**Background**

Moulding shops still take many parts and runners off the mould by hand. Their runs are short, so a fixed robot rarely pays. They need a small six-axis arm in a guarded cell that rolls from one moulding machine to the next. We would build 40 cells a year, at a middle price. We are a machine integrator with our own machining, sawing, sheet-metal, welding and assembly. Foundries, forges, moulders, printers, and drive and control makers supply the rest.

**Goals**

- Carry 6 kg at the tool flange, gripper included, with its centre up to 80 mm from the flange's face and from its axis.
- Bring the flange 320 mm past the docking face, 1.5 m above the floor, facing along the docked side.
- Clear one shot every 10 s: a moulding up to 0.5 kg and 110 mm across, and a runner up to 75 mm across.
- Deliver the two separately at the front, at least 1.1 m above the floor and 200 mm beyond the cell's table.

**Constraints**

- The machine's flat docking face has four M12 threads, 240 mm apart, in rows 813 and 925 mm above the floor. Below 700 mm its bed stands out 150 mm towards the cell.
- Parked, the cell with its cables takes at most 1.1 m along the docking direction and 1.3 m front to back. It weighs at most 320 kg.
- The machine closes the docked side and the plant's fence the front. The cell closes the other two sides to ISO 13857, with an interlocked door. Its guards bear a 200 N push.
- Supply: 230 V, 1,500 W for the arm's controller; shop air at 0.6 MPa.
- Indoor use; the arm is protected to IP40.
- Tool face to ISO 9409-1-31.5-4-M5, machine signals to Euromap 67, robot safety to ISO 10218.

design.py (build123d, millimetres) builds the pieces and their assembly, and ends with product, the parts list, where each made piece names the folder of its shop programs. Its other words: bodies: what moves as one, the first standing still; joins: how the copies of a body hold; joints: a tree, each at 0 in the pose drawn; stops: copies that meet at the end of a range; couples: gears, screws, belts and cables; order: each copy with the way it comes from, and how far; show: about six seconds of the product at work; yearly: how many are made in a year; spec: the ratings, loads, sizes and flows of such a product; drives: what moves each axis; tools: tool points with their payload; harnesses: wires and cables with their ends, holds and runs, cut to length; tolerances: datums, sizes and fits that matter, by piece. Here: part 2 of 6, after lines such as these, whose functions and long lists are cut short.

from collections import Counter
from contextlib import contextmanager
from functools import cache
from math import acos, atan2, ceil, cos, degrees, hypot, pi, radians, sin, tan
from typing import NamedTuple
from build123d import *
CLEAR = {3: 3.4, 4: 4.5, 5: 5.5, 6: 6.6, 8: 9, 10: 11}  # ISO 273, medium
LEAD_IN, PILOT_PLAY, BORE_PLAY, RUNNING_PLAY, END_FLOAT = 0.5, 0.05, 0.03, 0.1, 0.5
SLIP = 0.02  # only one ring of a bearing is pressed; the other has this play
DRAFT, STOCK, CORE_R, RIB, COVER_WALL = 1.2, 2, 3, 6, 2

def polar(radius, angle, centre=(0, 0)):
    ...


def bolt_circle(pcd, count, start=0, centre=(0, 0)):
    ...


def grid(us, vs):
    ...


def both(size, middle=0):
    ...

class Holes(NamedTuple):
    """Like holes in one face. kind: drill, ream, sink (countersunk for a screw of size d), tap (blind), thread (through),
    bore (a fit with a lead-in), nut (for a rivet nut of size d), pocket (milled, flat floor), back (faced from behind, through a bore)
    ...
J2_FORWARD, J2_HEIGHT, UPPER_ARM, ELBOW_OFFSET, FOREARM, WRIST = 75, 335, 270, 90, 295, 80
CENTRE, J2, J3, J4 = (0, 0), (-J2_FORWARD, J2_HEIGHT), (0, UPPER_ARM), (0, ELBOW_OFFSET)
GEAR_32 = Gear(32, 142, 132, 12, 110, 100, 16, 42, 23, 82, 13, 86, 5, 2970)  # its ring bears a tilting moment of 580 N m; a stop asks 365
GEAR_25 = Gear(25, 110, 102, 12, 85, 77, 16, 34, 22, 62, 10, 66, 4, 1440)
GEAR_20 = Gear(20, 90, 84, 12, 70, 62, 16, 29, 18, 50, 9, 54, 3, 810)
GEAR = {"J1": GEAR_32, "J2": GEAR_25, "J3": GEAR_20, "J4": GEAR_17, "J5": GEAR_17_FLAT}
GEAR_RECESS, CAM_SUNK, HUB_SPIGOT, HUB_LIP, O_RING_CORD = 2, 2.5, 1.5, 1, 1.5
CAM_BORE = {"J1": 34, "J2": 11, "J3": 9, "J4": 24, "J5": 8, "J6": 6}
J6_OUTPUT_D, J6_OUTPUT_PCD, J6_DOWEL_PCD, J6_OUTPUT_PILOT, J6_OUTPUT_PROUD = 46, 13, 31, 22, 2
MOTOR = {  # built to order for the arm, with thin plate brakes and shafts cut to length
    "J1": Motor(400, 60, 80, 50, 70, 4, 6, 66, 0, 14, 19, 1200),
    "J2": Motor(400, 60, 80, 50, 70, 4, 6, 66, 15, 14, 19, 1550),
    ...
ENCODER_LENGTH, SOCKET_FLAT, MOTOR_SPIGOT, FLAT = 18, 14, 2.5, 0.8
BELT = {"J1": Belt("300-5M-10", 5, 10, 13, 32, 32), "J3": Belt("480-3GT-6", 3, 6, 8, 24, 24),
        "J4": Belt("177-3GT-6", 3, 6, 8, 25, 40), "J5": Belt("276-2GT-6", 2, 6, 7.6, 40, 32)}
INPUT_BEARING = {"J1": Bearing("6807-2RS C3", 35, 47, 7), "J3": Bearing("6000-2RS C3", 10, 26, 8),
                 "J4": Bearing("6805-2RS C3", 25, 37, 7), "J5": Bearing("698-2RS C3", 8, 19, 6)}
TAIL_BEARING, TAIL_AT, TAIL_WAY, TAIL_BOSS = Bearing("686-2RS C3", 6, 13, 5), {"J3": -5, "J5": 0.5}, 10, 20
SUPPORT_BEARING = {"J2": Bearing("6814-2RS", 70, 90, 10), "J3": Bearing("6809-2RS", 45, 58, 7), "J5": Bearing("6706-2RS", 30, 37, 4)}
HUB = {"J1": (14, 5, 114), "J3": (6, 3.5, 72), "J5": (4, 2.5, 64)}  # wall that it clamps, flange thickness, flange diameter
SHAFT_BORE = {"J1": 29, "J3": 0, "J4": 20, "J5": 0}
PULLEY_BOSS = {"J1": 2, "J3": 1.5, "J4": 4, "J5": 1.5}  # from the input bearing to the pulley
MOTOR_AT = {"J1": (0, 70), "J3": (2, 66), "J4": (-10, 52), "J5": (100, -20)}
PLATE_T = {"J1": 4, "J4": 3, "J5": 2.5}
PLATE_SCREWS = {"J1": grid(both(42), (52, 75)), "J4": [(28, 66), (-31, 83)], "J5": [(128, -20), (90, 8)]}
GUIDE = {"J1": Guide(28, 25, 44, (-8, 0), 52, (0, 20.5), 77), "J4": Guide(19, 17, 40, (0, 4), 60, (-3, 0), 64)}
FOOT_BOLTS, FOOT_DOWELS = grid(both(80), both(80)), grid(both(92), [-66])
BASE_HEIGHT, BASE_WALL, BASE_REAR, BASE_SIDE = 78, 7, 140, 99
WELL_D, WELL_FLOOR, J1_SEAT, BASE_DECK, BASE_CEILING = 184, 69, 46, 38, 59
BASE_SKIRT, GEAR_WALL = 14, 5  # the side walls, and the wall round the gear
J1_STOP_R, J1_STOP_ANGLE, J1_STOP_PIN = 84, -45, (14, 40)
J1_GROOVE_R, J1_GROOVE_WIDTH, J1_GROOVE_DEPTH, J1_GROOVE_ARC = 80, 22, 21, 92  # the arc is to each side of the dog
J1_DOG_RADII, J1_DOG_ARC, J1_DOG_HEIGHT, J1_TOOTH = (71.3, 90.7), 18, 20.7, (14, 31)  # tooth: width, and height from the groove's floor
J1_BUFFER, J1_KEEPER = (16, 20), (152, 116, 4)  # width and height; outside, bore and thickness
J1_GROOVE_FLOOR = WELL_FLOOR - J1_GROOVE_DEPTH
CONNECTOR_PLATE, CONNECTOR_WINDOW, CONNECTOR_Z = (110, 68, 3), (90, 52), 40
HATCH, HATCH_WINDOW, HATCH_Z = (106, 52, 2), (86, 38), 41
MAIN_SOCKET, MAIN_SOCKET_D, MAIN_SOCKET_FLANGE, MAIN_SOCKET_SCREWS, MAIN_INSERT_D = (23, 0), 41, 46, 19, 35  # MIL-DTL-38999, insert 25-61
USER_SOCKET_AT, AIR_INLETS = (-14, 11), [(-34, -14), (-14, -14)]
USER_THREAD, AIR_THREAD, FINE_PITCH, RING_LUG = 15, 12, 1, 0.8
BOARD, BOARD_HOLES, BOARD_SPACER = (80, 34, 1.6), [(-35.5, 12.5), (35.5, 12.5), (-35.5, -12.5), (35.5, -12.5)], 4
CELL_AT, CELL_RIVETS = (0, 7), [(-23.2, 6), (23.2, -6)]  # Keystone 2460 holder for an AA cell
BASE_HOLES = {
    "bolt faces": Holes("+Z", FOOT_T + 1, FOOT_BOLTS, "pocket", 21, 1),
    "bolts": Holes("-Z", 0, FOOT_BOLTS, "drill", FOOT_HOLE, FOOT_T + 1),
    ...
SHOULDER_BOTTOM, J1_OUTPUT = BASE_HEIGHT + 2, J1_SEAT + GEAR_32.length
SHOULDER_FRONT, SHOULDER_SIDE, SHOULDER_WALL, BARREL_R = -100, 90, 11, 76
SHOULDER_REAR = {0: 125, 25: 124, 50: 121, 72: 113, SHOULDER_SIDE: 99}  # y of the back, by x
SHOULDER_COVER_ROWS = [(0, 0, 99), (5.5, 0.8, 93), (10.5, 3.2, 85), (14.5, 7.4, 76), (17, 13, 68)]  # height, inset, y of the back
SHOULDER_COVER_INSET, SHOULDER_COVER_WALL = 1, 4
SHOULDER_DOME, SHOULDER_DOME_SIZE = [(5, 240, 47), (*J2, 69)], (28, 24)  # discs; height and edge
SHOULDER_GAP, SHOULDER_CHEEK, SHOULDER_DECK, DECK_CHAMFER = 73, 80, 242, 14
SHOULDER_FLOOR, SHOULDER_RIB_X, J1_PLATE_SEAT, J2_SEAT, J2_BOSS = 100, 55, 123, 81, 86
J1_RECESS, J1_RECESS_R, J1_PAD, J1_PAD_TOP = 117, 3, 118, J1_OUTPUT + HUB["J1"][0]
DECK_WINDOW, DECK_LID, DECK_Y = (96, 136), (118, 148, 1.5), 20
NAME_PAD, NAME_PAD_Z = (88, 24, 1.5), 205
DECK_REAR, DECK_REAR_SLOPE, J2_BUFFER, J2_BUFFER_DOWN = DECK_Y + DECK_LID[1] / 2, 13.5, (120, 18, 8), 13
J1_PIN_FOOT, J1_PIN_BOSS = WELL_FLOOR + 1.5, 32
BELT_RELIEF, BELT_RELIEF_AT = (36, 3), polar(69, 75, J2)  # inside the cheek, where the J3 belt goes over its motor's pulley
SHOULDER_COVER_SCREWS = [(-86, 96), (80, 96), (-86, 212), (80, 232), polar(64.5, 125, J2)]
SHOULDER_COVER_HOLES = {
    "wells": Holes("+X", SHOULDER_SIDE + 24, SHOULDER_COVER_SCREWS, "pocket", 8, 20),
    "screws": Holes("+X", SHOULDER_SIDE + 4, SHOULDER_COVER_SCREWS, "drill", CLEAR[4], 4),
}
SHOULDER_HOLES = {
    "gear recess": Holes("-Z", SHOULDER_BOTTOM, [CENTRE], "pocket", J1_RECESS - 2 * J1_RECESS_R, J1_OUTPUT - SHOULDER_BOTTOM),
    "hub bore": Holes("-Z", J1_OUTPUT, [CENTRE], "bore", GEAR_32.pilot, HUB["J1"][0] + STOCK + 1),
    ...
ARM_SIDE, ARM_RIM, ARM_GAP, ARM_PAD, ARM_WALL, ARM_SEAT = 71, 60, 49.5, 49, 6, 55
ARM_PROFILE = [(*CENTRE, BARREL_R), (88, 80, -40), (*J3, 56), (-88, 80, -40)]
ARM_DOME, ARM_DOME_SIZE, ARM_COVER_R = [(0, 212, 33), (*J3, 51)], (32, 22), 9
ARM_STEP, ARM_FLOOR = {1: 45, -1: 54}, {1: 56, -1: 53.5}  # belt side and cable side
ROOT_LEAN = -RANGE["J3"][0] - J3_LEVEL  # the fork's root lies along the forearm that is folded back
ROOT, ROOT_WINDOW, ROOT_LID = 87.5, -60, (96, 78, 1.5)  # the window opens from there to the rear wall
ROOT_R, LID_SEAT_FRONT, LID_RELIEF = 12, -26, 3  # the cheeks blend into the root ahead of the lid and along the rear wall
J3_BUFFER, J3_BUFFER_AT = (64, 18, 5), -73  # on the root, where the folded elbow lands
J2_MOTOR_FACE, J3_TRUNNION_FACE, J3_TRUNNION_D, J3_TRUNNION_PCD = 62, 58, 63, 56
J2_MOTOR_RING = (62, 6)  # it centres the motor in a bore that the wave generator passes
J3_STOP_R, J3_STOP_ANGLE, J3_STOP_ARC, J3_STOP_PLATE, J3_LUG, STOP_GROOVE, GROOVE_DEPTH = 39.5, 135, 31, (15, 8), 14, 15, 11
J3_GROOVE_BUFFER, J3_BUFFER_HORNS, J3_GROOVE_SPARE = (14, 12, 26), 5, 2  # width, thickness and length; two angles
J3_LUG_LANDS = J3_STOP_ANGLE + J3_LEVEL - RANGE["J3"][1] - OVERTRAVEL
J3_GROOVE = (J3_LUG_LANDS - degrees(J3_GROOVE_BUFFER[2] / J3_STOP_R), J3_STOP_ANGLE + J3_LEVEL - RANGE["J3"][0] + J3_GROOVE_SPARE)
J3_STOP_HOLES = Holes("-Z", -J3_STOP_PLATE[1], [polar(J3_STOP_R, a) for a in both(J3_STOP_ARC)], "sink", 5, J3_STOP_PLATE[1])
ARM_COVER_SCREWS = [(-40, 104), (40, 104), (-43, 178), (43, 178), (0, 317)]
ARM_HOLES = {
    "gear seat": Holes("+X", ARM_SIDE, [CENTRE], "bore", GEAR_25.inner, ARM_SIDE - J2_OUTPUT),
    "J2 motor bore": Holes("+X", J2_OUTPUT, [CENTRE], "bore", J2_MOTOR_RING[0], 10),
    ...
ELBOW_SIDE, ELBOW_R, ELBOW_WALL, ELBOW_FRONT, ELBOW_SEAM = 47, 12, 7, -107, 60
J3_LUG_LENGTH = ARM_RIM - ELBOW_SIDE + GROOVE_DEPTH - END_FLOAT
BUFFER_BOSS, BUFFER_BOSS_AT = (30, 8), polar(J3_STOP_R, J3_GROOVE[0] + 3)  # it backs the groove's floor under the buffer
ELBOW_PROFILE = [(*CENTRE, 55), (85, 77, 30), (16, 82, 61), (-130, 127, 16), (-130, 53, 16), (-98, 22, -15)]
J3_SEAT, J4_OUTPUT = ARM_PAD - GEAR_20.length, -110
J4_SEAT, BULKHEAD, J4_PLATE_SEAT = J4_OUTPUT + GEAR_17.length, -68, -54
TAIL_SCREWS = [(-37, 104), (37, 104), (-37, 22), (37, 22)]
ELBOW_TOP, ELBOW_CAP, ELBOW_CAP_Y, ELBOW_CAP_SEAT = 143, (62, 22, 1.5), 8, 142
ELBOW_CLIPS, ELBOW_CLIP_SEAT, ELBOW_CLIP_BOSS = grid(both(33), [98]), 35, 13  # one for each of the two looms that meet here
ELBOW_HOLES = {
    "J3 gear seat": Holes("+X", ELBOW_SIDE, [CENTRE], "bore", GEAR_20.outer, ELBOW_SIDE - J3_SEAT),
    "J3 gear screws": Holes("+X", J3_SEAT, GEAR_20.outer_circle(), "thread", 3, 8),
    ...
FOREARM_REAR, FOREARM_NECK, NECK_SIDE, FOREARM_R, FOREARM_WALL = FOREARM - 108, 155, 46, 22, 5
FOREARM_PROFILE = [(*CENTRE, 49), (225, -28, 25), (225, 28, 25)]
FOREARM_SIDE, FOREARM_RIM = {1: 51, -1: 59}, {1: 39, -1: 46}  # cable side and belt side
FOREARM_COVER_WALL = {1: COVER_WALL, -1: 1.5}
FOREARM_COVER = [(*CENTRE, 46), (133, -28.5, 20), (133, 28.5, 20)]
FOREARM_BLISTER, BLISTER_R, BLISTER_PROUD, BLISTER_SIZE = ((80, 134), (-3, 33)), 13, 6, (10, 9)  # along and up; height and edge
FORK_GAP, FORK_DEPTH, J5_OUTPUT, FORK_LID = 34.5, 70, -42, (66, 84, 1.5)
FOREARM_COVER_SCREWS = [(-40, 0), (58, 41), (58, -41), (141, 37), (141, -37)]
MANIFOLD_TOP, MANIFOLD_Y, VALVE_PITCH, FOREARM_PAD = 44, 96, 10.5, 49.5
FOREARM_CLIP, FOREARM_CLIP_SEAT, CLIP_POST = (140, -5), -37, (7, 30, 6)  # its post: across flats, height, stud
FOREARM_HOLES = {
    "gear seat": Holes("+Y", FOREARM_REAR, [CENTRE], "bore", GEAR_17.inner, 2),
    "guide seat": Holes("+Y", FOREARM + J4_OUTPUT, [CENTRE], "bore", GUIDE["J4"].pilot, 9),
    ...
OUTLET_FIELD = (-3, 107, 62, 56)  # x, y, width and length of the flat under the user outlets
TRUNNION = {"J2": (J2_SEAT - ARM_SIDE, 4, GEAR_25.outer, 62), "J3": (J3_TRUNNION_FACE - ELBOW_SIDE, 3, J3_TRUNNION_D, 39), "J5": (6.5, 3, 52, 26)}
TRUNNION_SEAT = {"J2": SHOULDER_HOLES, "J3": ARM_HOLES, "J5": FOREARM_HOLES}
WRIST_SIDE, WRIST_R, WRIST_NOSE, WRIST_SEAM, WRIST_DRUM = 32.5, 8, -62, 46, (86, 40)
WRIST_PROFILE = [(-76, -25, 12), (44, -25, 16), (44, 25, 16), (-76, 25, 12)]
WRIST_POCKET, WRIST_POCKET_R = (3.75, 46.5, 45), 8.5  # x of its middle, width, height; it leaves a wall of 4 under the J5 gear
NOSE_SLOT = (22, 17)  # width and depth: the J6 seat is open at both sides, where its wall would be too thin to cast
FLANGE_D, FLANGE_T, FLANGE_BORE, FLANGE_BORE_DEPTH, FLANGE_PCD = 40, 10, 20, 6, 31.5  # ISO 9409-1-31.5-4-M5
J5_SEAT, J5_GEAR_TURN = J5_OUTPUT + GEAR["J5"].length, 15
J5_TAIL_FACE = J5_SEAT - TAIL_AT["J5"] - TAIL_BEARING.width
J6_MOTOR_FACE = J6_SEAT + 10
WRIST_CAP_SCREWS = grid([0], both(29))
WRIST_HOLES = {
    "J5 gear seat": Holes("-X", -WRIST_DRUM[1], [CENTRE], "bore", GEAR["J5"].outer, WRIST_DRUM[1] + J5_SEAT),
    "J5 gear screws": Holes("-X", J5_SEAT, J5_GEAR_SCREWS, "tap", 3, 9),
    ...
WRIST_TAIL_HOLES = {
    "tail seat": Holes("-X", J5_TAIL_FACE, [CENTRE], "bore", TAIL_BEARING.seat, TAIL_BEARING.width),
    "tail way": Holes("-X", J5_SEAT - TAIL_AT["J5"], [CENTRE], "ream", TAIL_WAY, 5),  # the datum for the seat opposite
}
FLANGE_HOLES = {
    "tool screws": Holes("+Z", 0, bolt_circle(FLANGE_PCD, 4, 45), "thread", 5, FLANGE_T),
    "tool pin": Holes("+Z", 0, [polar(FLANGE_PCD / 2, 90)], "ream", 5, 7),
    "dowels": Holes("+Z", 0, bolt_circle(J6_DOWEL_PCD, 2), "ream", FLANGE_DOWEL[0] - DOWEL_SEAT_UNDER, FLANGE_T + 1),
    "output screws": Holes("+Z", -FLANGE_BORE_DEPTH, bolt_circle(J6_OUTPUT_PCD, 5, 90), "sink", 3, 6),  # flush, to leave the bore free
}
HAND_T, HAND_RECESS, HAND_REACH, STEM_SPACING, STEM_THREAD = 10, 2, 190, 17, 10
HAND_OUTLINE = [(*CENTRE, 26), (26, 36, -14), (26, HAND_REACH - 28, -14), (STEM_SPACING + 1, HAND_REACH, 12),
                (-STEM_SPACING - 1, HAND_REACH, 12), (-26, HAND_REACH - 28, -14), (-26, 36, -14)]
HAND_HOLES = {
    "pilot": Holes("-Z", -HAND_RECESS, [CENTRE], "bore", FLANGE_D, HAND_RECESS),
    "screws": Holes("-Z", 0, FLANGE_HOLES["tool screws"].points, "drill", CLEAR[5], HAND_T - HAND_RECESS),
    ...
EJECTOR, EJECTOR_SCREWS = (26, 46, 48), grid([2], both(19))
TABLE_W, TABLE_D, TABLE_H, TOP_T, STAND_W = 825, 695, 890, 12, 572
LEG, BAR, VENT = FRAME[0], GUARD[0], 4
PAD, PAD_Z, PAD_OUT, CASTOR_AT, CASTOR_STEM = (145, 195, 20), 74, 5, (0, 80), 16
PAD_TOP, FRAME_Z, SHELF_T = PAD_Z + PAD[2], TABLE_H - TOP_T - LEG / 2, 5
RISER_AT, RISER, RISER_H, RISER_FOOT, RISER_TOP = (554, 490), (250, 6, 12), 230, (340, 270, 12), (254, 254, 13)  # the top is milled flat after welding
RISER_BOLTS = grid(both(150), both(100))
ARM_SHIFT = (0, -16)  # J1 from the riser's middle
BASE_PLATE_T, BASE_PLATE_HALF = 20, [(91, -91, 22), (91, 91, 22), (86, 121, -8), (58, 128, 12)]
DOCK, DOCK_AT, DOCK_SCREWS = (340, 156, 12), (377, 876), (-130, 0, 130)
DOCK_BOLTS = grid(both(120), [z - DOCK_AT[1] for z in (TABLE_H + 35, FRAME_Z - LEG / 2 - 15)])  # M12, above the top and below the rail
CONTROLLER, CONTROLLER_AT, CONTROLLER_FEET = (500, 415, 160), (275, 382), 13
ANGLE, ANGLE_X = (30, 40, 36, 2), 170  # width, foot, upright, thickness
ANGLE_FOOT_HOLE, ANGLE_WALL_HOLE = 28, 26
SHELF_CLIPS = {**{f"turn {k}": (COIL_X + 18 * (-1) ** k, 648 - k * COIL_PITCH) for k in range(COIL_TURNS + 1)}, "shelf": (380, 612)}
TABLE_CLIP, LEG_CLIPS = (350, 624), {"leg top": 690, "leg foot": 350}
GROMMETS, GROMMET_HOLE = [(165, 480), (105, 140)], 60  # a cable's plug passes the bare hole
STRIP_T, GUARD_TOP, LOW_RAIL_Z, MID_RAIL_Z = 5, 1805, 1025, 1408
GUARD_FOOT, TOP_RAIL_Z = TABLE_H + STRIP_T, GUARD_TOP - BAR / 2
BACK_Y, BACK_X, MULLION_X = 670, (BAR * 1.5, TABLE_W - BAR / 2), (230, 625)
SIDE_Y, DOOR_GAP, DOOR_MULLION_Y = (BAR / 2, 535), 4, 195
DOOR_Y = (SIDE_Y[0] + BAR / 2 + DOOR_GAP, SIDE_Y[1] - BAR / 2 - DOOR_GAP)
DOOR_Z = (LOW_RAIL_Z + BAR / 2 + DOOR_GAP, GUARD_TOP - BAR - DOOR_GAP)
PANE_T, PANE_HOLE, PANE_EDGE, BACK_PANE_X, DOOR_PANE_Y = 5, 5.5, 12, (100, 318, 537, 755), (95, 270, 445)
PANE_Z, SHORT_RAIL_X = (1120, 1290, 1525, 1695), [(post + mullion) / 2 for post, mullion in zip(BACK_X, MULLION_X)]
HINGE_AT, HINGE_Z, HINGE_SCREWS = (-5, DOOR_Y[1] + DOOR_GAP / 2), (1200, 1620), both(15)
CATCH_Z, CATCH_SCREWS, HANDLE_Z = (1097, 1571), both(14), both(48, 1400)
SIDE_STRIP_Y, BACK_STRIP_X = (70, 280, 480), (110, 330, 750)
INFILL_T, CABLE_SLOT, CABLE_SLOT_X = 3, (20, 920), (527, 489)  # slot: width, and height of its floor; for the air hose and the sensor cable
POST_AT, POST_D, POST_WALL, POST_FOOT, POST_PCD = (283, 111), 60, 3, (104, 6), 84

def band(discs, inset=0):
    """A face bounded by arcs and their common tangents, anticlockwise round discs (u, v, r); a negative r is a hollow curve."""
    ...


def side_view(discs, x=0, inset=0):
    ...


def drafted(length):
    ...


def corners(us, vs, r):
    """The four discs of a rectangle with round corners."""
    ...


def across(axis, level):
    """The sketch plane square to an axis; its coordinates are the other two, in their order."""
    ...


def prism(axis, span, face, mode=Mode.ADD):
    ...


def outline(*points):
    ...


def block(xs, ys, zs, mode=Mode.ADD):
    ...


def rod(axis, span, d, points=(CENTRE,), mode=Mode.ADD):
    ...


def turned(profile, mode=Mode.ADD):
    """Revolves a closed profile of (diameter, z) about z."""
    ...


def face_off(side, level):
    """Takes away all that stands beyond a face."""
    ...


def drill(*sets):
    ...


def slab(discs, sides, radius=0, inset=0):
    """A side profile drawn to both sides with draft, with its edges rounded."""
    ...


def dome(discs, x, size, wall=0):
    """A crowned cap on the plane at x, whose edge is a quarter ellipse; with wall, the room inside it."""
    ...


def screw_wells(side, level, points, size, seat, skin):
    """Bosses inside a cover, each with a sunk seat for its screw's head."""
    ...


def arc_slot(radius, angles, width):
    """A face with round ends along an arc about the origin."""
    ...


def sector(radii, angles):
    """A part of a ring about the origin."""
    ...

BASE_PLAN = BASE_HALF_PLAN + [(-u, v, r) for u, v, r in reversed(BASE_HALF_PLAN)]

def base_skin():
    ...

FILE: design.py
@cache
def base_room():
    with BuildPart() as room:
        prism("Z", (-STOCK - 1, BASE_CEILING), band(BASE_PLAN, BASE_WALL + 1))
        prism("Z", (-STOCK - 1, BASE_CEILING), band(corners(both(BASE_SIDE - BASE_SKIRT), (BASE_SKIRT - BASE_SIDE, 2 * BASE_REAR), 6)), Mode.INTERSECT)
        rod("Z", (BASE_DECK, BASE_HEIGHT), GEAR_32.outer + 2 * GEAR_WALL, mode=Mode.SUBTRACT)
        fillet(room.faces().sort_by(Axis.Z)[-1].edges(), CORE_R)
        with Locations((0, 0, BASE_CEILING)), PolarLocations(80, 4, 45):
            Box(44, RIB, 2 * (BASE_CEILING - BASE_DECK), mode=Mode.SUBTRACT)  # ribs to the bolts
        prism("Z", (BASE_CEILING - 1, BASE_HEIGHT - BASE_WALL), band(corners(both(54), (WELL_D / 2 + BASE_WALL, 132), 6)))
        prism("Z", (J1_GROOVE_FLOOR - BASE_WALL, BASE_HEIGHT),
              sector((GEAR_32.outer / 2, WELL_D / 2 + BASE_SKIRT), both(J1_GROOVE_ARC + 12, J1_STOP_ANGLE)), Mode.SUBTRACT)
        rod("Z", (BASE_HOLES["clip"].level, J1_SEAT), 12, BASE_HOLES["clip"].points + BASE_HOLES["earth"].points, Mode.SUBTRACT)
        rod("Y", (BASE_REAR - 14, BASE_REAR + 9), 13, BASE_HOLES["connector plate"].points, Mode.SUBTRACT)
        prism("Y", (125, BASE_REAR + 6), band(corners(both(CONNECTOR_WINDOW[0] / 2), both(CONNECTOR_WINDOW[1] / 2, CONNECTOR_Z), 8)))
        prism("X", (-BASE_SIDE - 5, BASE_SKIRT + CORE_R + 1 - BASE_SIDE), band(corners(both(HATCH_WINDOW[0] / 2), both(HATCH_WINDOW[1] / 2, HATCH_Z), 4)))
    return room.part


def make_base():
    with BuildPart() as base:
        add(base_skin())
        add(base_room(), mode=Mode.SUBTRACT)
        for side, level in (("-Z", 0), ("+Z", BASE_HEIGHT), ("+Y", BASE_REAR), ("-X", -BASE_SIDE)):
            face_off(side, level)
        prism("Z", (J1_GROOVE_FLOOR, WELL_FLOOR), arc_slot(J1_GROOVE_R, both(J1_GROOVE_ARC, J1_STOP_ANGLE), J1_GROOVE_WIDTH), Mode.SUBTRACT)
        drill(*BASE_HOLES.values())
    return base.part


def shoulder_profile(rear):
    return [(SHOULDER_FRONT + 20, 70, 20), (rear - 20, 70, 20), (rear - 60, 245, 60), (*J2, BARREL_R), (SHOULDER_FRONT - 12, 244, -12)]


def shoulder_body(inset=0):
    rows = [*SHOULDER_REAR.items(), (SHOULDER_SIDE + 6, SHOULDER_REAR[SHOULDER_SIDE] - 7)]
    with BuildPart() as body:
        loft([side_view(shoulder_profile(rear), x, inset + drafted(x)) for x, rear in rows])
        mirror(about=Plane.YZ)
    return body.part


def shoulder_gap(wall=0):
    """The side view of the fork's gap: a deck, bevelled at both ends for the arm's buffers."""
    top, foot = SHOULDER_DECK - wall, SHOULDER_DECK - DECK_CHAMFER - 10 - wall
    front = SHOULDER_FRONT + wall * tan(pi / 8)
    return outline((front + DECK_CHAMFER, top), (DECK_REAR, top), (150, top - (150 - DECK_REAR) * tan(radians(DECK_REAR_SLOPE))),
                   (150, 430), (-170, 430), (-170, foot), (front - 10, foot))


def name_pad():
    """The raised field on the shoulder's front; it follows the wall's draft."""
    width, height, proud = NAME_PAD
    ridge, edge = SHOULDER_FRONT - proud, SHOULDER_FRONT - proud + drafted(width)
    with BuildPart() as pad:
        prism("Y", (ridge, SHOULDER_FRONT + 3), outline(*((way * x, NAME_PAD_Z + way * z) for way in (1, -1) for x, z in (
            (width / 2 - 2, drafted(width / 2) - height / 2), (width / 2, 3 - height / 2), (width / 2, height / 2 - 3),
            (width / 2 - 2, height / 2 - drafted(width / 2)), (0, height / 2)))))
        prism("Z", both(height, NAME_PAD_Z), outline((-width, edge), (0, ridge), (width, edge), (width, 0), (-width, 0)), Mode.INTERSECT)
    return pad.part


@cache
def shoulder_skin():
    with BuildPart() as skin:
        add(shoulder_body())
        side, bottom = SHOULDER_SIDE + STOCK, SHOULDER_BOTTOM - STOCK
        prism("Y", both(200), outline((-side, bottom), (0, bottom - drafted(side)), (side, bottom), (side, 450), (-side, 450)), Mode.INTERSECT)
        add(name_pad())
    return skin.part


@cache
def shoulder_room():
    with BuildPart() as room:
        add(shoulder_body(SHOULDER_WALL))
        face_off("-Z", SHOULDER_FLOOR)
        fillet(room.faces().sort_by(Axis.Z)[0].edges().filter_by(Axis.Y, reverse=True), CORE_R)
        turned([(0, SHOULDER_FLOOR), (J1_PAD + 6, SHOULDER_FLOOR), (J1_PAD - 6, J1_PAD_TOP + STOCK), (0, J1_PAD_TOP + STOCK)], Mode.SUBTRACT)
        prism("X", both(SHOULDER_CHEEK), shoulder_gap(SHOULDER_WALL), Mode.SUBTRACT)
        rod("X", (SHOULDER_GAP, J2_BOSS), 144, [J2], Mode.SUBTRACT)
        rod("X", (-SHOULDER_GAP, -J2_SEAT - STOCK), GEAR_25.outer, [J2], Mode.SUBTRACT)
        rod("X", (0, SHOULDER_GAP + BELT_RELIEF[1]), BELT_RELIEF[0], [BELT_RELIEF_AT])
        rod("Z", (SHOULDER_BOTTOM, J1_PIN_FOOT + J1_STOP_PIN[1]), J1_PIN_BOSS, SHOULDER_HOLES["stop"].points, Mode.SUBTRACT)
        for way in (-1, 1):
            prism("Z", (SHOULDER_BOTTOM, J1_PLATE_SEAT + STOCK), band(corners((way * 36, way * 48), (46, 81), 5)), Mode.SUBTRACT)
            prism("X", both(RIB / 2, way * SHOULDER_RIB_X), outline((SHOULDER_FRONT, SHOULDER_BOTTOM), (-45, SHOULDER_BOTTOM), (-68, SHOULDER_DECK),
                                                        (SHOULDER_FRONT, SHOULDER_DECK)), Mode.SUBTRACT)  # rib
            for y, z in SHOULDER_COVER_SCREWS:
                root = (y, z + 14) if z > J2_HEIGHT else (y + (45 if y > 0 else -14), z)
                prism("X", (way * 76, way * 100), band([(y, z, 6), (*root, 6)]), Mode.SUBTRACT)
        prism("Z", both(SHOULDER_WALL + 2, SHOULDER_DECK), band(corners(both(DECK_WINDOW[0] / 2), both(DECK_WINDOW[1] / 2, DECK_Y), 6)))
        prism("X", both(SHOULDER_GAP), shoulder_gap())
    return room.part


def make_shoulder():
    with BuildPart() as shoulder:
        add(shoulder_skin())
        for side, level in (("-Z", SHOULDER_BOTTOM), ("+X", SHOULDER_SIDE), ("-X", -SHOULDER_SIDE)):
            face_off(side, level)
        add(shoulder_room(), mode=Mode.SUBTRACT)
        block(both(50), (44, 83), (J1_PLATE_SEAT, J1_PLATE_SEAT + 5), Mode.SUBTRACT)
        with BuildPart(mode=Mode.SUBTRACT) as recess:
            rod("Z", (SHOULDER_BOTTOM, J1_OUTPUT), J1_RECESS)
            fillet(recess.edges().sort_by(Axis.Z)[-1], J1_RECESS_R)
        drill(*SHOULDER_HOLES.values())
    return shoulder.part


@cache
def shoulder_cover_body(wall=0):
    top, edge = SHOULDER_COVER_ROWS[-1][0], drafted(SHOULDER_SIDE) + SHOULDER_COVER_INSET
    bottom = Pos(SHOULDER_SIDE, 0, SHOULDER_BOTTOM + (wall or -STOCK)) * Rot(0, -2 * DRAFT, 0)
    with BuildPart() as body:
        loft([side_view(shoulder_profile(rear - wall), SHOULDER_SIDE + height * (1 - wall / top), edge + inset + wall)
              for height, inset, rear in SHOULDER_COVER_ROWS])
        add(dome(SHOULDER_DOME, SHOULDER_SIDE, SHOULDER_DOME_SIZE, wall))
        split(bisect_by=Plane(bottom))
    return body.part


@cache
def shoulder_cover_room():
    with BuildPart() as room:
        add(shoulder_cover_body(SHOULDER_COVER_WALL))
        for y, z in SHOULDER_COVER_SCREWS:
            root = (y, z + 12) if z > J2_HEIGHT else (y + (14 if y > 0 else -10), z - 12 * (z < J1_PLATE_SEAT))
            prism("X", both(30, SHOULDER_SIDE), band([(y, z, 7), (*root, 7)]), Mode.SUBTRACT)
    return room.part


@cache
def make_right_shoulder_cover():
    with BuildPart() as cover:
        add(shoulder_cover_body())
        add(shoulder_cover_room(), mode=Mode.SUBTRACT)
        face_off("-Z", SHOULDER_BOTTOM)
        drill(*SHOULDER_COVER_HOLES.values())
    return cover.part


def make_left_shoulder_cover():
    with BuildPart() as cover:
        mirror(make_right_shoulder_cover(), about=Plane.YZ)
    return cover.part


def above_root(level, start=-200, end=150):
    """The side view of all that lies above the slanted root of the upper arm's fork."""
    return Rot(0, 0, -ROOT_LEAN) * outline((start, level), (end, level), (end, 320), (start, 320))


@cache
def upper_arm_skin():
    with BuildPart() as skin:
        add(slab(ARM_PROFILE, (ARM_SIDE, ARM_SIDE)))
        for way, step in ARM_STEP.items():
            rim, edge = way * (ARM_RIM + STOCK), step + STOCK
            prism("Y", both(100), outline((rim, edge), (way * 80, edge - 1), (way * 80, 400), (rim, 400)), Mode.SUBTRACT)
    return skin.part


@cache
def upper_arm_room():
    with BuildPart() as barrel:
        rod("X", (-ARM_RIM + 3, J2_MOTOR_FACE - STOCK), 2 * (BARREL_R - ARM_WALL) - 4)
        fillet(barrel.edges().filter_by(GeomType.CIRCLE), CORE_R)
        face_off("+Z", ARM_STEP[1] - ARM_WALL)
        rod("X", (-ARM_RIM + 3, J2_MOTOR_FACE - STOCK), 87)
    with BuildPart() as gap:
        prism("X", both(ARM_GAP), above_root(ROOT))
        root = gap.faces().sort_by(Axis((0, 0, 0), (0, *polar(1, 90 - ROOT_LEAN))))[0]
        fillet(root.edges().filter_by(Axis.X, reverse=True), ROOT_R)
    with BuildPart() as lid_seat:
        prism("X", both(ARM_GAP), above_root(ROOT, end=ROOT_WINDOW))
        face_off("-Y", LID_SEAT_FRONT)
    with BuildPart() as room:
        prism("X", both(ARM_GAP), band(ARM_PROFILE, ARM_WALL))
        fillet(room.faces().filter_by(Axis.X).edges(), CORE_R)
        prism("X", both(ARM_SIDE), above_root(ROOT - ARM_WALL, end=ROOT_WINDOW), Mode.SUBTRACT)
        add([gap.part, lid_seat.part])
        for way, floor in ARM_FLOOR.items():
            with BuildPart(mode=Mode.PRIVATE) as channel:
                prism("X", (way * floor, way * (ARM_SIDE + 1)), band(ARM_PROFILE, ARM_WALL))
                fillet(channel.faces().sort_by(Axis.X)[0 if way > 0 else -1].edges(), CORE_R - 1)
                face_off("-Z", ARM_STEP[way] + STOCK + 1)
                rod("X", (0, way * (ARM_RIM + STOCK + 1)), 10, ARM_COVER_SCREWS, Mode.SUBTRACT)
            add(channel.part)
        rod("X", (ARM_PAD - STOCK, ARM_SEAT + STOCK), 72, [J3], Mode.SUBTRACT)
        rod("X", (ARM_PAD - STOCK, ARM_SEAT), 65, [MOTOR_AT["J3"]], Mode.SUBTRACT)
        rod("X", (-ARM_GAP - 1, -ARM_RIM - STOCK - 1), 104, [J3], Mode.SUBTRACT)
        add(barrel.part)
        prism("X", (-ARM_RIM + 4, -ARM_GAP + 2), band([(-22, 38, 10), (18, 38, 10), (18, 70, 10), (-22, 94, 10)]))  # cable window
    return room.part


def make_upper_arm():
    with BuildPart() as arm:
        add(upper_arm_skin())
        for way, step in ARM_STEP.items():
            block((way * ARM_RIM, way * 80), both(100), (step, 400), Mode.SUBTRACT)
        add(upper_arm_room(), mode=Mode.SUBTRACT)
        drill(*ARM_HOLES.values())
    return arm.part


def arm_cover_body(wall=0):
    with BuildPart() as body:
        prism("X", (ARM_RIM, ARM_SIDE - wall), band(ARM_PROFILE, drafted(ARM_RIM) + wall))
        fillet(body.faces().sort_by(Axis.X)[-1].edges(), ARM_COVER_R - wall)
        add(dome(ARM_DOME, ARM_RIM, ARM_DOME_SIZE, wall))
    return body.part


def arm_cover(step):
    """Its lower end is open, and slides down between the shoulder's cheeks to the casting's step."""
    with BuildPart() as cover:
        add(arm_cover_body())
        add(arm_cover_body(COVER_WALL), mode=Mode.SUBTRACT)
        face_off("-Z", step + 0.5)
        screw_wells("+X", ARM_RIM, ARM_COVER_SCREWS, 3, 3, arm_cover_body(1))
    return cover.part


def make_arm_belt_cover():
    return arm_cover(ARM_STEP[1])


def make_arm_cable_cover():
    with BuildPart() as cover:
        mirror(arm_cover(ARM_STEP[-1]), about=Plane.YZ)
    return cover.part


def trim_ends(front, rear):
    """Cuts a skin to length along y, with stock and draft on the two end faces."""
    front, rear, lean = front - STOCK, rear + STOCK, drafted(60)
    prism("Z", both(200), outline((-60, front), (0, front - lean), (60, front), (60, rear), (0, rear + lean), (-60, rear)), Mode.INTERSECT)


def elbow_body(inset=0):
    return slab(ELBOW_PROFILE, (ELBOW_SIDE, ELBOW_SIDE), ELBOW_R, inset)


@cache
def elbow_skin():
    with BuildPart() as skin:
        add(elbow_body())
        trim_ends(ELBOW_FRONT, ELBOW_SEAM)
    return skin.part


@cache
def elbow_room():
    with BuildPart() as room:
        add(elbow_body(ELBOW_WALL))
        face_off("-Y", BULKHEAD)
        fillet(room.faces().sort_by(Axis.Y)[0].edges(), CORE_R)
        face_off("+Y", ELBOW_SEAM + 6)
        rod("X", (J3_SEAT - 8, ELBOW_SIDE), GEAR_20.outer + 14, mode=Mode.SUBTRACT)
        rod("X", (-ELBOW_SIDE, GROOVE_DEPTH + 3.5 - ELBOW_SIDE), 2 * J3_STOP_R + STOP_GROOVE + 10, mode=Mode.SUBTRACT)
        rod("X", (-ELBOW_SIDE, GROOVE_DEPTH + BUFFER_BOSS[1] - ELBOW_SIDE), BUFFER_BOSS[0], [BUFFER_BOSS_AT], Mode.SUBTRACT)
        rod("Y", (BULKHEAD - 1, J4_PLATE_SEAT + STOCK), 11, PLATE_SCREWS["J4"], Mode.SUBTRACT)
        for x, z in TAIL_SCREWS:
            prism("Y", both(11, ELBOW_SEAM), band([(x, z, 4.5), (x * 1.4, z, 4.5)]), Mode.SUBTRACT)
        for x, z in ELBOW_CLIPS:
            prism("Y", (ELBOW_CLIP_SEAT - ELBOW_CLIP_BOSS, ELBOW_CLIP_SEAT), band([(x, z, 5), (x * 1.4, z, 5)]), Mode.SUBTRACT)
    return room.part


def make_elbow():
    with BuildPart() as elbow:
        add(elbow_skin())
        face_off("-Y", ELBOW_FRONT)
        face_off("+Y", ELBOW_SEAM)
        add(elbow_room(), mode=Mode.SUBTRACT)
        rod("Y", (J4_PLATE_SEAT, J4_PLATE_SEAT + 5), 12, PLATE_SCREWS["J4"], Mode.SUBTRACT)
        with BuildSketch(across("Z", ELBOW_CAP_SEAT)), Locations((0, ELBOW_CAP_Y)):
            SlotOverall(ELBOW_CAP[0] + 1, ELBOW_CAP[1] + 1)
        extrude(amount=3, mode=Mode.SUBTRACT)
        prism("X", (-ELBOW_SIDE, GROOVE_DEPTH - ELBOW_SIDE), arc_slot(J3_STOP_R, J3_GROOVE, STOP_GROOVE), Mode.SUBTRACT)
        drill(*ELBOW_HOLES.values())
    return elbow.part


def make_tail_cover():
    with BuildPart() as cover:
        add(elbow_body())
        add(elbow_body(COVER_WALL), mode=Mode.SUBTRACT)
        face_off("-Y", ELBOW_SEAM)
        screw_wells("+Y", ELBOW_SEAM, TAIL_SCREWS, 3, 3, elbow_body(1))
    return cover.part


def forearm_body(inset=0):
    return slab(FOREARM_PROFILE, (FOREARM_SIDE[-1], FOREARM_SIDE[1]), FOREARM_R, inset)


@cache
def forearm_skin():
    with BuildPart() as skin:
        add(forearm_body())
        trim_ends(-60, FOREARM_REAR)
        face_off("-X", -FOREARM_RIM[-1] - STOCK)
        face_off("+X", NECK_SIDE)
        rim, edge = FOREARM_RIM[1] + STOCK, FOREARM_NECK - STOCK
        prism("Z", both(60), outline((rim, -60), (60, -60), (60, edge + 1), (rim, edge)), Mode.SUBTRACT)
    return skin.part


@cache
def forearm_room():
    front, (motor_y, motor_z), drum = FORK_DEPTH + FOREARM_WALL, MOTOR_AT["J5"], WRIST_DRUM[0] / 2 + 1
    with BuildPart() as room:
        add(forearm_body(FOREARM_WALL))
        block((6.5 - FOREARM_RIM[-1], FORK_GAP - 1), (front, FOREARM + J4_OUTPUT - 8), (-60, MANIFOLD_TOP), Mode.INTERSECT)
        prism("X", (20, NECK_SIDE), band(corners((front + 1, 148), both(40), 10)))
        prism("X", (-50, -20), band(corners(both(23, motor_y), both(21.5, motor_z), 5)))
        for way, rim in FOREARM_RIM.items():
            for y, z in FOREARM_COVER_SCREWS[3:]:
                prism("X", (way * (rim - 9), way * 60), band([(y, z, 5), (y + 8, z * 1.4, 9)]), Mode.SUBTRACT)
        rod("X", (-50, FOREARM_CLIP_SEAT), 10, [FOREARM_CLIP], Mode.SUBTRACT)
        rod("Y", (FORK_DEPTH - 1, front + 1), 62)  # the J4 guide and its screws go in through here
        block(both(FORK_GAP), (-60, FORK_DEPTH), both(60))
        block((J5_OUTPUT - 0.5, 0), (-60, -8), both(60))
        prism("X", (J5_OUTPUT - 0.5, 0), band([(-15, 0, drum), (*CENTRE, drum)]))
        rod("X", (-50, J5_OUTPUT + STOCK), GEAR["J5"].inner + 2, mode=Mode.SUBTRACT)
    return room.part


def make_forearm():
    x, y, width, length = OUTLET_FIELD
    with BuildPart() as forearm:
        add(forearm_skin())
        face_off("+Y", FOREARM_REAR)
        face_off("-X", -FOREARM_RIM[-1])
        block((FOREARM_RIM[1], 60), (-60, FOREARM_NECK), both(60), Mode.SUBTRACT)
        add(forearm_room(), mode=Mode.SUBTRACT)
        prism("Z", (FOREARM_PAD, 60), band(corners(both(width / 2, x), both(length / 2, y), 8)), Mode.SUBTRACT)
        drill(*FOREARM_HOLES.values())
    return forearm.part


def forearm_cover_body(way, wall=0):
    with BuildPart() as body:
        extrude(side_view(FOREARM_COVER, FOREARM_RIM[way], wall), FOREARM_SIDE[way] - FOREARM_RIM[way] - wall, taper=22)
        fillet(body.faces().sort_by(Axis.X)[-1].edges(), 14 - wall)
        add(dome(corners(*FOREARM_BLISTER, BLISTER_R), FOREARM_SIDE[way] + BLISTER_PROUD - BLISTER_SIZE[0], BLISTER_SIZE, wall))
    return body.part


def forearm_cover(way):
    with BuildPart() as cover:
        add(forearm_cover_body(way))
        add(forearm_cover_body(way, FOREARM_COVER_WALL[way]), mode=Mode.SUBTRACT)
        screw_wells("+X", FOREARM_RIM[way], FOREARM_COVER_SCREWS, 3, 4, forearm_cover_body(way, 1))
    return cover.part


def make_forearm_cable_cover():
    with BuildPart() as cover:
        add(forearm_cover(1))
        rod("X", (FOREARM_SIDE[1] - 7, FOREARM_SIDE[1] - 1), 9, EJECTOR_SCREWS)
        rod("X", (FOREARM_SIDE[1] - 7, FOREARM_SIDE[1]), 4, EJECTOR_SCREWS, Mode.SUBTRACT)  # for M3 heat-set inserts
    return cover.part


def make_forearm_belt_cover():
    with BuildPart() as cover:
        mirror(forearm_cover(-1), about=Plane.YZ)
    return cover.part


def wrist_body(inset=0):
    return slab(WRIST_PROFILE, (WRIST_SIDE, WRIST_SIDE), WRIST_R, inset)


def wrist_pocket(inset=0):
    x, width, height = WRIST_POCKET
    return band(corners(both(width / 2, x), both(height / 2), WRIST_POCKET_R), inset)


@cache
def wrist_housing_skin():
    with BuildPart() as drum:
        disc = Plane.YZ * Face(Wire.make_circle(WRIST_DRUM[0] / 2))
        extrude(disc, WRIST_SIDE, taper=DRAFT)
        fillet(drum.faces().sort_by(Axis.X)[-1].edges(), WRIST_R)
        extrude(-disc, WRIST_DRUM[1], taper=DRAFT)
    with BuildPart() as skin:
        add(wrist_body())
        add(drum.part)
        trim_ends(WRIST_NOSE, WRIST_SEAM)
    return skin.part


def make_wrist_housing():
    with BuildPart() as wrist:
        add(wrist_housing_skin())
        face_off("-Y", WRIST_NOSE)
        face_off("+Y", WRIST_SEAM)
        prism("Y", (J6_MOTOR_FACE, WRIST_SEAM), wrist_pocket(), Mode.SUBTRACT)
        block(both(WRIST_SIDE + 1), (WRIST_NOSE, WRIST_NOSE + NOSE_SLOT[1]), both(NOSE_SLOT[0] / 2), Mode.SUBTRACT)
        drill(*WRIST_HOLES.values())
        rod("X", (J5_TAIL_FACE, J5_SEAT), TAIL_BOSS)
        drill(*WRIST_TAIL_HOLES.values())
    return wrist.part

def make_wrist_cap():
    with BuildPart() as cap:
        add(wrist_body())
        add(wrist_body(COVER_WALL), mode=Mode.SUBTRACT)
        face_off("-Y", WRIST_SEAM)
        screw_wells("+Y", WRIST_SEAM, WRIST_CAP_SCREWS, 3, 3, wrist_body(1))
    return cap.part


# ================================================================ turned pieces
# A profile is (diameter, z): up the outside, then down the inside.

def broken(profile, edge=LEAD_IN):
    """The profile with a lead-in chamfer on each square outside corner."""
    out = []
    for before, here, after in zip(profile[-1:] + profile[:-1], profile, profile[1:] + profile[:1]):
        back, ahead = (Vector((p[0] - here[0]) / 2, p[1] - here[1]) for p in (before, after))
        size = edge if min(back.length, ahead.length) > 4 * edge else 0.3
        if here[0] and ahead.cross(back).Z > 0 and abs(ahead.dot(back)) < 1e-6:
            out += [(round(here[0] + 2 * size * v.normalized().X, 3), round(here[1] + size * v.normalized().Y, 3)) for v in (back, ahead)]
        else:
            out.append(here)
    return out


def lathe_piece(profile, *holes):
    with BuildPart() as piece:
        turned(profile)
        drill(*holes)
    return piece.part


def bearing_count(joint):
    return 1 if joint in TAIL_AT else 2


def bearing_span(joint):
    """Where the input bearings lie beside the pulley, in the gear's frame."""
    end = GEAR[joint].length + sum(HUB[joint][:2]) - HUB_LIP if joint in HUB else 0
    return end - bearing_count(joint) * INPUT_BEARING[joint].width, end


def race_d(bearing):
    return bearing.bore + 0.32 * (bearing.outer - bearing.bore)


def hub_profile(joint):
    gear, bearing, (wall, flange, flange_d) = GEAR[joint], INPUT_BEARING[joint], HUB[joint]
    low, high, seat = gear.length - HUB_SPIGOT, bearing_span(joint)[1], gear.length + wall
    pilot, bore, lip = gear.pilot - PILOT_PLAY, bearing.outer + SLIP, bearing.outer - 2.5
    return broken([(pilot, low), (pilot, seat), (flange_d, seat), (flange_d, seat + flange), (lip, seat + flange), (lip, high), (bore, high), (bore, low)])


def hub_holes(joint):
    gear, (wall, flange, _) = GEAR[joint], HUB[joint]
    return Holes("+Z", gear.length + wall + flange, gear.inner_circle(), "sink", gear.screw, flange)


def make_j1_hub():
    return lathe_piece(hub_profile("J1"), hub_holes("J1"))


def make_j3_hub():
    return lathe_piece(hub_profile("J3"), hub_holes("J3"))


def make_j5_hub():
    return lathe_piece(hub_profile("J5"), hub_holes("J5"))


def cam_span(gear):
    return gear.length - CAM_SUNK - gear.cam, gear.length - CAM_SUNK


def cam_flat(joint):
    """It runs out at the end over which the cam is pressed on."""
    low, high = cam_span(GEAR[joint])
    return TAIL_AT[joint] + TAIL_BEARING.width + END_FLOAT if joint in TAIL_AT else low, high


def pulley_span(joint):
    (low, high), boss, width = bearing_span(joint), PULLEY_BOSS[joint], BELT[joint].pulley
    return (low - boss - width, low - boss) if joint == "J4" else (high + boss, high + boss + width)


def shaft_profile(joint):
    """Cam seat, collar, and one journal for bearings and pulley; a solid shaft's tail slides into its bearing."""
    seat, journal, bore, cam, pulley = CAM_BORE[joint], INPUT_BEARING[joint].journal, SHAFT_BORE[joint], cam_span(GEAR[joint]), pulley_span(joint)
    collar = INPUT_BEARING[joint].bore + 2
    if joint == "J4":
        steps = [(journal, pulley[0], 0), (collar, 0, cam[0]), (seat, *cam)]
    else:
        steps = [(seat, *cam), (collar, cam[1], bearing_span(joint)[0]), (journal, bearing_span(joint)[0], pulley[1])]
    if joint in TAIL_AT:
        steps[:1] = [(TAIL_BEARING.bore - SLIP / 2, TAIL_AT[joint], cam_flat(joint)[0]), (seat, *cam_flat(joint))]
    return broken([(d, z) for d, *span in steps for z in span] + [(bore, steps[-1][2]), (bore, steps[0][1])], 0.3)


def input_shaft(joint):
    with BuildPart() as shaft:
        turned(shaft_profile(joint))
        for d, span in ((CAM_BORE[joint], cam_flat(joint)), (INPUT_BEARING[joint].bore, pulley_span(joint))):
            block((d / 2 - FLAT, d), both(d), span, Mode.SUBTRACT)
    return shaft.part


def make_j1_input_shaft():
    return input_shaft("J1")


def make_j3_input_shaft():
    return input_shaft("J3")


def make_j4_input_shaft():
    return input_shaft("J4")


def make_j5_input_shaft():
    return input_shaft("J5")


def trunnion_profile(joint):
    """A hollow pivot, on which the support bearing floats endwise; z = 0 is the face that lies on the cheek."""
    (reach, flange, flange_d, bore), bearing = TRUNNION[joint], SUPPORT_BEARING[joint]
    pilot, end = TRUNNION_SEAT[joint]["trunnion bore"].d - PILOT_PLAY, -reach - bearing.width
    journal, collar = bearing.bore - BORE_PLAY, END_FLOAT - reach
    return broken([(journal, end), (journal, collar), (pilot, collar), (pilot, 0), (flange_d, 0), (flange_d, flange),
                   (bore + 4, flange), (bore, flange - 2), (bore, end)])


def trunnion_holes(joint):
    flange = TRUNNION[joint][1]
    return {"J2": [Holes("+Z", flange, bolt_circle(GEAR_25.outer_pcd, 6), "drill", CLEAR[4], flange)],
            "J3": [Holes("+Z", flange, bolt_circle(J3_TRUNNION_PCD, 4), "drill", CLEAR[3], flange)],
            "J5": [Holes("+Z", flange, bolt_circle(42, 4, 45), "sink", 3, flange)]}[joint]


def make_j2_trunnion():
    return lathe_piece(trunnion_profile("J2"), *trunnion_holes("J2"))


def make_j3_trunnion():
    return lathe_piece(trunnion_profile("J3"), *trunnion_holes("J3"))


def make_j5_trunnion():
    return lathe_piece(trunnion_profile("J5"), *trunnion_holes("J5"))


def motor_ring_profile():
    (outside, length), bore = J2_MOTOR_RING, MOTOR["J2"].pilot
    return broken([(outside - BORE_PLAY, 0), (outside - BORE_PLAY, length), (bore, length), (bore, 0)])


def make_j2_motor_ring():
    return lathe_piece(motor_ring_profile())


def guide_profile(joint):
    """Its pilot centres it in the casting, and its flange holds it square and at its depth."""
    guide = GUIDE[joint]
    head = sorted([(guide.pilot_span, guide.pilot - PILOT_PLAY), (guide.flange_span, guide.flange)])
    return broken([(d, z) for span, d in head for z in span]
                  + [(guide.outside, seal_seat(joint)), (guide.outside, guide.length), (guide.bore, guide.length), (guide.bore, head[0][0][0])], 1)


def seal_seat(joint):
    return max(GUIDE[joint].pilot_span + GUIDE[joint].flange_span)


J4_GUIDE_HOLES = Holes("-Z", GUIDE["J4"].flange_span[0], GEAR["J4"].inner_circle(), "drill", CLEAR[3], -GUIDE["J4"].flange_span[0])


def make_j1_cable_guide():
    return lathe_piece(guide_profile("J1"))


def make_j4_cable_guide():
    return lathe_piece(guide_profile("J4"), J4_GUIDE_HOLES)


def flange_profile():
    spigot, end = J6_OUTPUT_PILOT - PILOT_PLAY, -FLANGE_T - HUB_SPIGOT
    return broken([(spigot, end), (spigot, -FLANGE_T), (FLANGE_D - 0.02, -FLANGE_T), (FLANGE_D - 0.02, 0), (FLANGE_BORE, 0),
                   (FLANGE_BORE, -FLANGE_BORE_DEPTH), (0, -FLANGE_BORE_DEPTH), (0, end)], 0.3)


def make_tool_flange():
    return lathe_piece(flange_profile(), *FLANGE_HOLES.values())


def make_hand_bar():
    with BuildPart() as bar:
        prism("Z", (-HAND_RECESS, HAND_T - HAND_RECESS), band(HAND_OUTLINE))
        drill(*HAND_HOLES.values())
    return bar.part


# ================================================================ stops, each about its joint's axis

def make_j1_stop_dog():
    width, top = J1_TOOTH
    with BuildPart() as dog:
        prism("Z", (0, top), sector(J1_DOG_RADII, both(J1_DOG_ARC)))
        block((0, J1_KEEPER[0] / 2 + 1), both(width), (J1_DOG_HEIGHT, top), Mode.SUBTRACT)
        for way in (-1, 1):
            block((0, WELL_D), (way * width / 2, way * WELL_D), (J1_DOG_HEIGHT, top), Mode.SUBTRACT)
    return dog.part


def make_j1_buffer():
    """It lies against the groove's outer wall, from the dog's flank to the groove's end, and has room to bulge inward and upward."""
    (width, height), outer = J1_BUFFER, J1_DOG_RADII[1]
    with BuildPart() as buffer:
        prism("Z", (0, height), arc_slot(outer - width / 2, (0, J1_GROOVE_ARC), width))
        split(bisect_by=Plane((0, 0, 0), z_dir=(*polar(1, J1_DOG_ARC + 90), 0)))
    return buffer.part


def make_j3_stop():
    """z = 0 lies on the cheek, which the lug passes in a reamed hole."""
    width, thickness = J3_STOP_PLATE
    with BuildPart() as stop:
        prism("Z", (-thickness, 0), arc_slot(J3_STOP_R, both(J3_STOP_ARC), width))
        rod("Z", (0, J3_LUG_LENGTH), J3_LUG - PILOT_PLAY, [(J3_STOP_R, 0)])
        chamfer(stop.edges().sort_by(Axis.Z)[-1], LEAD_IN)
        drill(J3_STOP_HOLES)
    return stop.part


def make_j3_groove_buffer():
    """Its hollow end cups the lug."""
    width, thickness, _ = J3_GROOVE_BUFFER
    with BuildPart() as buffer:
        prism("Z", (0, thickness), arc_slot(J3_STOP_R, (J3_GROOVE[0], J3_LUG_LANDS), width))
        split(bisect_by=Plane((0, 0, 0), z_dir=(*polar(1, J3_LUG_LANDS - J3_BUFFER_HORNS - 90), 0)))
        rod("Z", (0, thickness), J3_LUG, [polar(J3_STOP_R, J3_LUG_LANDS)], Mode.SUBTRACT)
    return buffer.part


# ================================================================ flat pieces, from z = 0 up

class Plate(NamedTuple):
    """discs: its outline; cut: (d, points) cut with the outline; drilled: (kind, d, points[, fine pitch]) made afterwards."""
    discs: list
    thickness: float
    cut: list = []
    drilled: list = []
    slots: tuple = (0, [])

    @property
    def holes(self):
        return [Holes("+Z", self.thickness, points, kind, d, self.thickness, *fine) for kind, d, points, *fine in self.drilled]


def oblong(size, radius):
    return corners(both(size[0] / 2), both(size[1] / 2), radius), size[2]


def shifted(points, by):
    return [(u + by[0], v + by[1]) for u, v in points]


def motor_plate(joint, discs, toward):
    """The motor's pilot and tapped holes, and slots along the belt."""
    motor, (u, v) = MOTOR[joint], MOTOR_AT[joint]
    return Plate(discs, PLATE_T[joint], [(motor.pilot + 0.3, [(u, v)])], [("thread", motor.screw, bolt_circle(motor.pcd, 4, 45, (u, v)))],
                 (degrees(atan2(toward[1] - v, toward[0] - u)), PLATE_SCREWS[joint]))


def symmetric(half):
    """An outline from its right half, which runs upward."""
    return half + [(-u, v, r) for u, v, r in reversed(half)]


def root_lid_half():
    """It is notched round the J3 buffer, and at its rear corners round the blends of the cheeks."""
    (width, length, _), notch_x, notch_y = ROOT_LID, J3_BUFFER[0] / 2 + 2, J3_BUFFER_AT + J3_BUFFER[1] / 2 + 2
    tab = ARM_GAP - ROOT_R - 0.5
    return [(notch_x - 2, notch_y - 2, -2), (notch_x + 3, 4 - length, 3), (width / 2 - 3, 4 - length, 3), (width / 2 - 3, -2 - LID_RELIEF, 3),
            (tab + 2, 3 - LID_RELIEF, -2), (tab - 3, -2, 3)]


def door_pane_outline(r=4, depth=22):
    """It is notched round the hinges and the handle."""
    ys, zs = ((low - PANE_EDGE, high + PANE_EDGE) for low, high in (DOOR_STILE_Y, DOOR_RAIL_Z))

    def notch(edge, way, z, half):
        return [(edge - way * inward, z + way * along, radius) for inward, along, radius in (
            (r, -half - r, r), (depth - r, r - half, -r), (depth - r, half - r, -r), (r, half + r, r))]

    rim = corners(ys, zs, r)
    return rim[:2] + [disc for z in HINGE_Z for disc in notch(ys[1], 1, z, 28)] + rim[2:] + notch(ys[0], -1, sum(HANDLE_Z) / 2, 59)


def back_infill_outline():
    """It is notched under the low rail for the air hose and the sensor cable."""
    rim = corners((2 * BAR, TABLE_W - BAR), (GUARD_FOOT, LOW_RAIL_Z - BAR / 2), 1)
    (width, floor), top = CABLE_SLOT, rim[2][1]
    half = width / 2
    return rim[:3] + [disc for x in CABLE_SLOT_X for disc in ((x + half + 1, top, 1), (x, floor + half, -half), (x - half - 1, top, 1))] + rim[3:]


POST_SCREWS = bolt_circle(POST_PCD, 4, 45)
SIDE_STRIP_SCREWS, BACK_STRIP_SCREWS = grid([BAR / 2], SIDE_STRIP_Y), grid(BACK_STRIP_X, [BACK_Y])
ANGLE_Y = both(CONTROLLER[1] / 2, CONTROLLER_AT[1])
BACK_PANE_SCREWS = (grid(BACK_PANE_X, (LOW_RAIL_Z, TOP_RAIL_Z)) + grid((*BACK_X, *MULLION_X), PANE_Z)
                    + grid((*SHORT_RAIL_X, *BACK_PANE_X[1:3]), [MID_RAIL_Z]))
DOOR_RAIL_Z = (DOOR_Z[0] + BAR / 2, DOOR_Z[1] - BAR / 2)
DOOR_STILE_Y = (DOOR_Y[0] + BAR / 2, DOOR_Y[1] - BAR / 2)
DOOR_PANE_SCREWS = grid(DOOR_PANE_Y, DOOR_RAIL_Z) + grid((*DOOR_STILE_Y, DOOR_MULLION_Y), PANE_Z)
SHELF_EDGE, SHELF_NOTCH = 12, LEG + 2
SHELF_HALF = [(STAND_W - SHELF_NOTCH - 2, SHELF_EDGE + 2, 2), (STAND_W - SHELF_NOTCH + 2, SHELF_NOTCH - 2, -2), (STAND_W - SHELF_EDGE - 2, SHELF_NOTCH + 2, 2)]
SHELF_HALF += [(u, TABLE_D - v, r) for u, v, r in reversed(SHELF_HALF)]
PLATES = {
    "J1 motor plate": motor_plate("J1", [(-42, 45, 6), (42, 45, 6), (42, 86, 6), (25, 95, 6), (-25, 95, 6), (-42, 86, 6)], CENTRE),
    "J4 motor plate": motor_plate("J4", [(-26, 36, 5), (6, 36, 5), (17, 53, -6), (28, 66, 6.5), (-16, 79, -6), (-31, 83, 6.5), (-37, 58, -6)], J4),
    "J5 motor plate": motor_plate("J5", [(84, -36, 5), (116, -36, 5), (128, -20, 7), (116, -4, 5), (90, 8, 7), (84, -4, 5)], CENTRE),
    # it is notched round four of the gear's screws, which hold the arm while the cap is off
    "J2 gear cap": Plate([(*CENTRE, GEAR_25.outer / 2)], 1.5, [(CLEAR[4], GEAR_25.outer_circle()), (9, GEAR_25.outer_circle()[::3])]),
    "Connector plate": Plate(*oblong(CONNECTOR_PLATE, 4), [(CLEAR[4], grid(both(50), both(29))), (MAIN_SOCKET_D + 0.5, [MAIN_SOCKET])],
                             [("thread", 3, shifted(grid(both(MAIN_SOCKET_SCREWS), both(MAIN_SOCKET_SCREWS)), MAIN_SOCKET)),
                              ("thread", USER_THREAD, [USER_SOCKET_AT], FINE_PITCH), ("thread", AIR_THREAD, AIR_INLETS, FINE_PITCH)]),
    "Battery hatch": Plate(*oblong(HATCH, 4), [(CLEAR[4], grid(both(48), [0]))], [("drill", 4.2, BOARD_HOLES)]),
    "Deck lid": Plate(*oblong(DECK_LID, 12), [(CLEAR[3], shifted(SHOULDER_HOLES["lid"].points, (0, -DECK_Y)))]),
    "Root lid": Plate(symmetric(root_lid_half()), ROOT_LID[2], [(CLEAR[3], ARM_HOLES["lid"].points)]),
    "J1 stop keeper": Plate([(*CENTRE, J1_KEEPER[0] / 2)], J1_KEEPER[2], [(CLEAR[GEAR_32.screw], GEAR_32.outer_circle()), (J1_KEEPER[1], [CENTRE])]),
    "J2 buffer": Plate(*oblong(J2_BUFFER, 3)),
    "J3 buffer": Plate(*oblong(J3_BUFFER, 3)),
    "Fork lid": Plate(*oblong(FORK_LID, 16), [(CLEAR[3], FOREARM_HOLES["lid"].points)]),
    "Elbow cap": Plate([(u, 0, ELBOW_CAP[1] / 2) for u in both((ELBOW_CAP[0] - ELBOW_CAP[1]) / 2)], ELBOW_CAP[2],
                       [(CLEAR[3], shifted(ELBOW_HOLES["cap"].points, (0, -ELBOW_CAP_Y)))]),
    "Encoder board": Plate(*oblong(BOARD, 2), [(3.2, BOARD_HOLES), (2.6, shifted(CELL_RIVETS, CELL_AT))]),
    "Table top": Plate(corners((0, TABLE_W), (0, TABLE_D), 3), TOP_T, [(GROMMET_HOLE, GROMMETS)],
                       [("thread", 10, shifted(RISER_BOLTS, RISER_AT)), ("thread", 4, [TABLE_CLIP]),
                        ("thread", 6, shifted(POST_SCREWS, POST_AT) + SIDE_STRIP_SCREWS + BACK_STRIP_SCREWS)]),
    "Shelf": Plate(SHELF_HALF + [(STAND_W - u, v, r) for u, v, r in reversed(SHELF_HALF)], SHELF_T, [],
                   [("thread", 5, grid([ANGLE_X], both(CONTROLLER[1] / 2 + ANGLE_FOOT_HOLE, CONTROLLER_AT[1]))), ("thread", 4, list(SHELF_CLIPS.values()))]),
    "Corner pad": Plate(corners(*((-LEG / 2 - PAD_OUT, size - LEG / 2 - PAD_OUT) for size in PAD[:2]), 3), PAD[2], [],
                        [("thread", 16, [CENTRE]), ("thread", CASTOR_STEM, [CASTOR_AT])]),
    "Docking plate": Plate(*oblong(DOCK, 3), [], [("sink", 8, grid(DOCK_SCREWS, [FRAME_Z - DOCK_AT[1]])), ("drill", 13.5, DOCK_BOLTS)]),
    "Riser foot": Plate(*oblong(RISER_FOOT, 4), [(12, RISER_BOLTS), (120, [CENTRE])]),
    "Riser top": Plate(*oblong(RISER_TOP, 8), [], [("thread", 10, shifted(FOOT_BOLTS, ARM_SHIFT)), ("ream", 6, shifted(FOOT_DOWELS, ARM_SHIFT))]),
    "Base plate": Plate(symmetric(BASE_PLATE_HALF), BASE_PLATE_T, [],
                        [("drill", CLEAR[10], FOOT_BOLTS), ("ream", 6, FOOT_DOWELS)]),
    "Side strip": Plate(corners((0, BAR), (0, BACK_Y - BAR), 1), STRIP_T, [(CLEAR[6], SIDE_STRIP_SCREWS)]),
    "Back strip": Plate(corners((BAR - 6, TABLE_W), both(BAR / 2 + 6, BACK_Y), 1), STRIP_T, [(CLEAR[6], BACK_STRIP_SCREWS)]),
    "Back infill": Plate(back_infill_outline(), INFILL_T),
    "Side infill": Plate(corners((BAR, SIDE_Y[1] - BAR / 2), (GUARD_FOOT, LOW_RAIL_Z - BAR / 2), 1), INFILL_T),
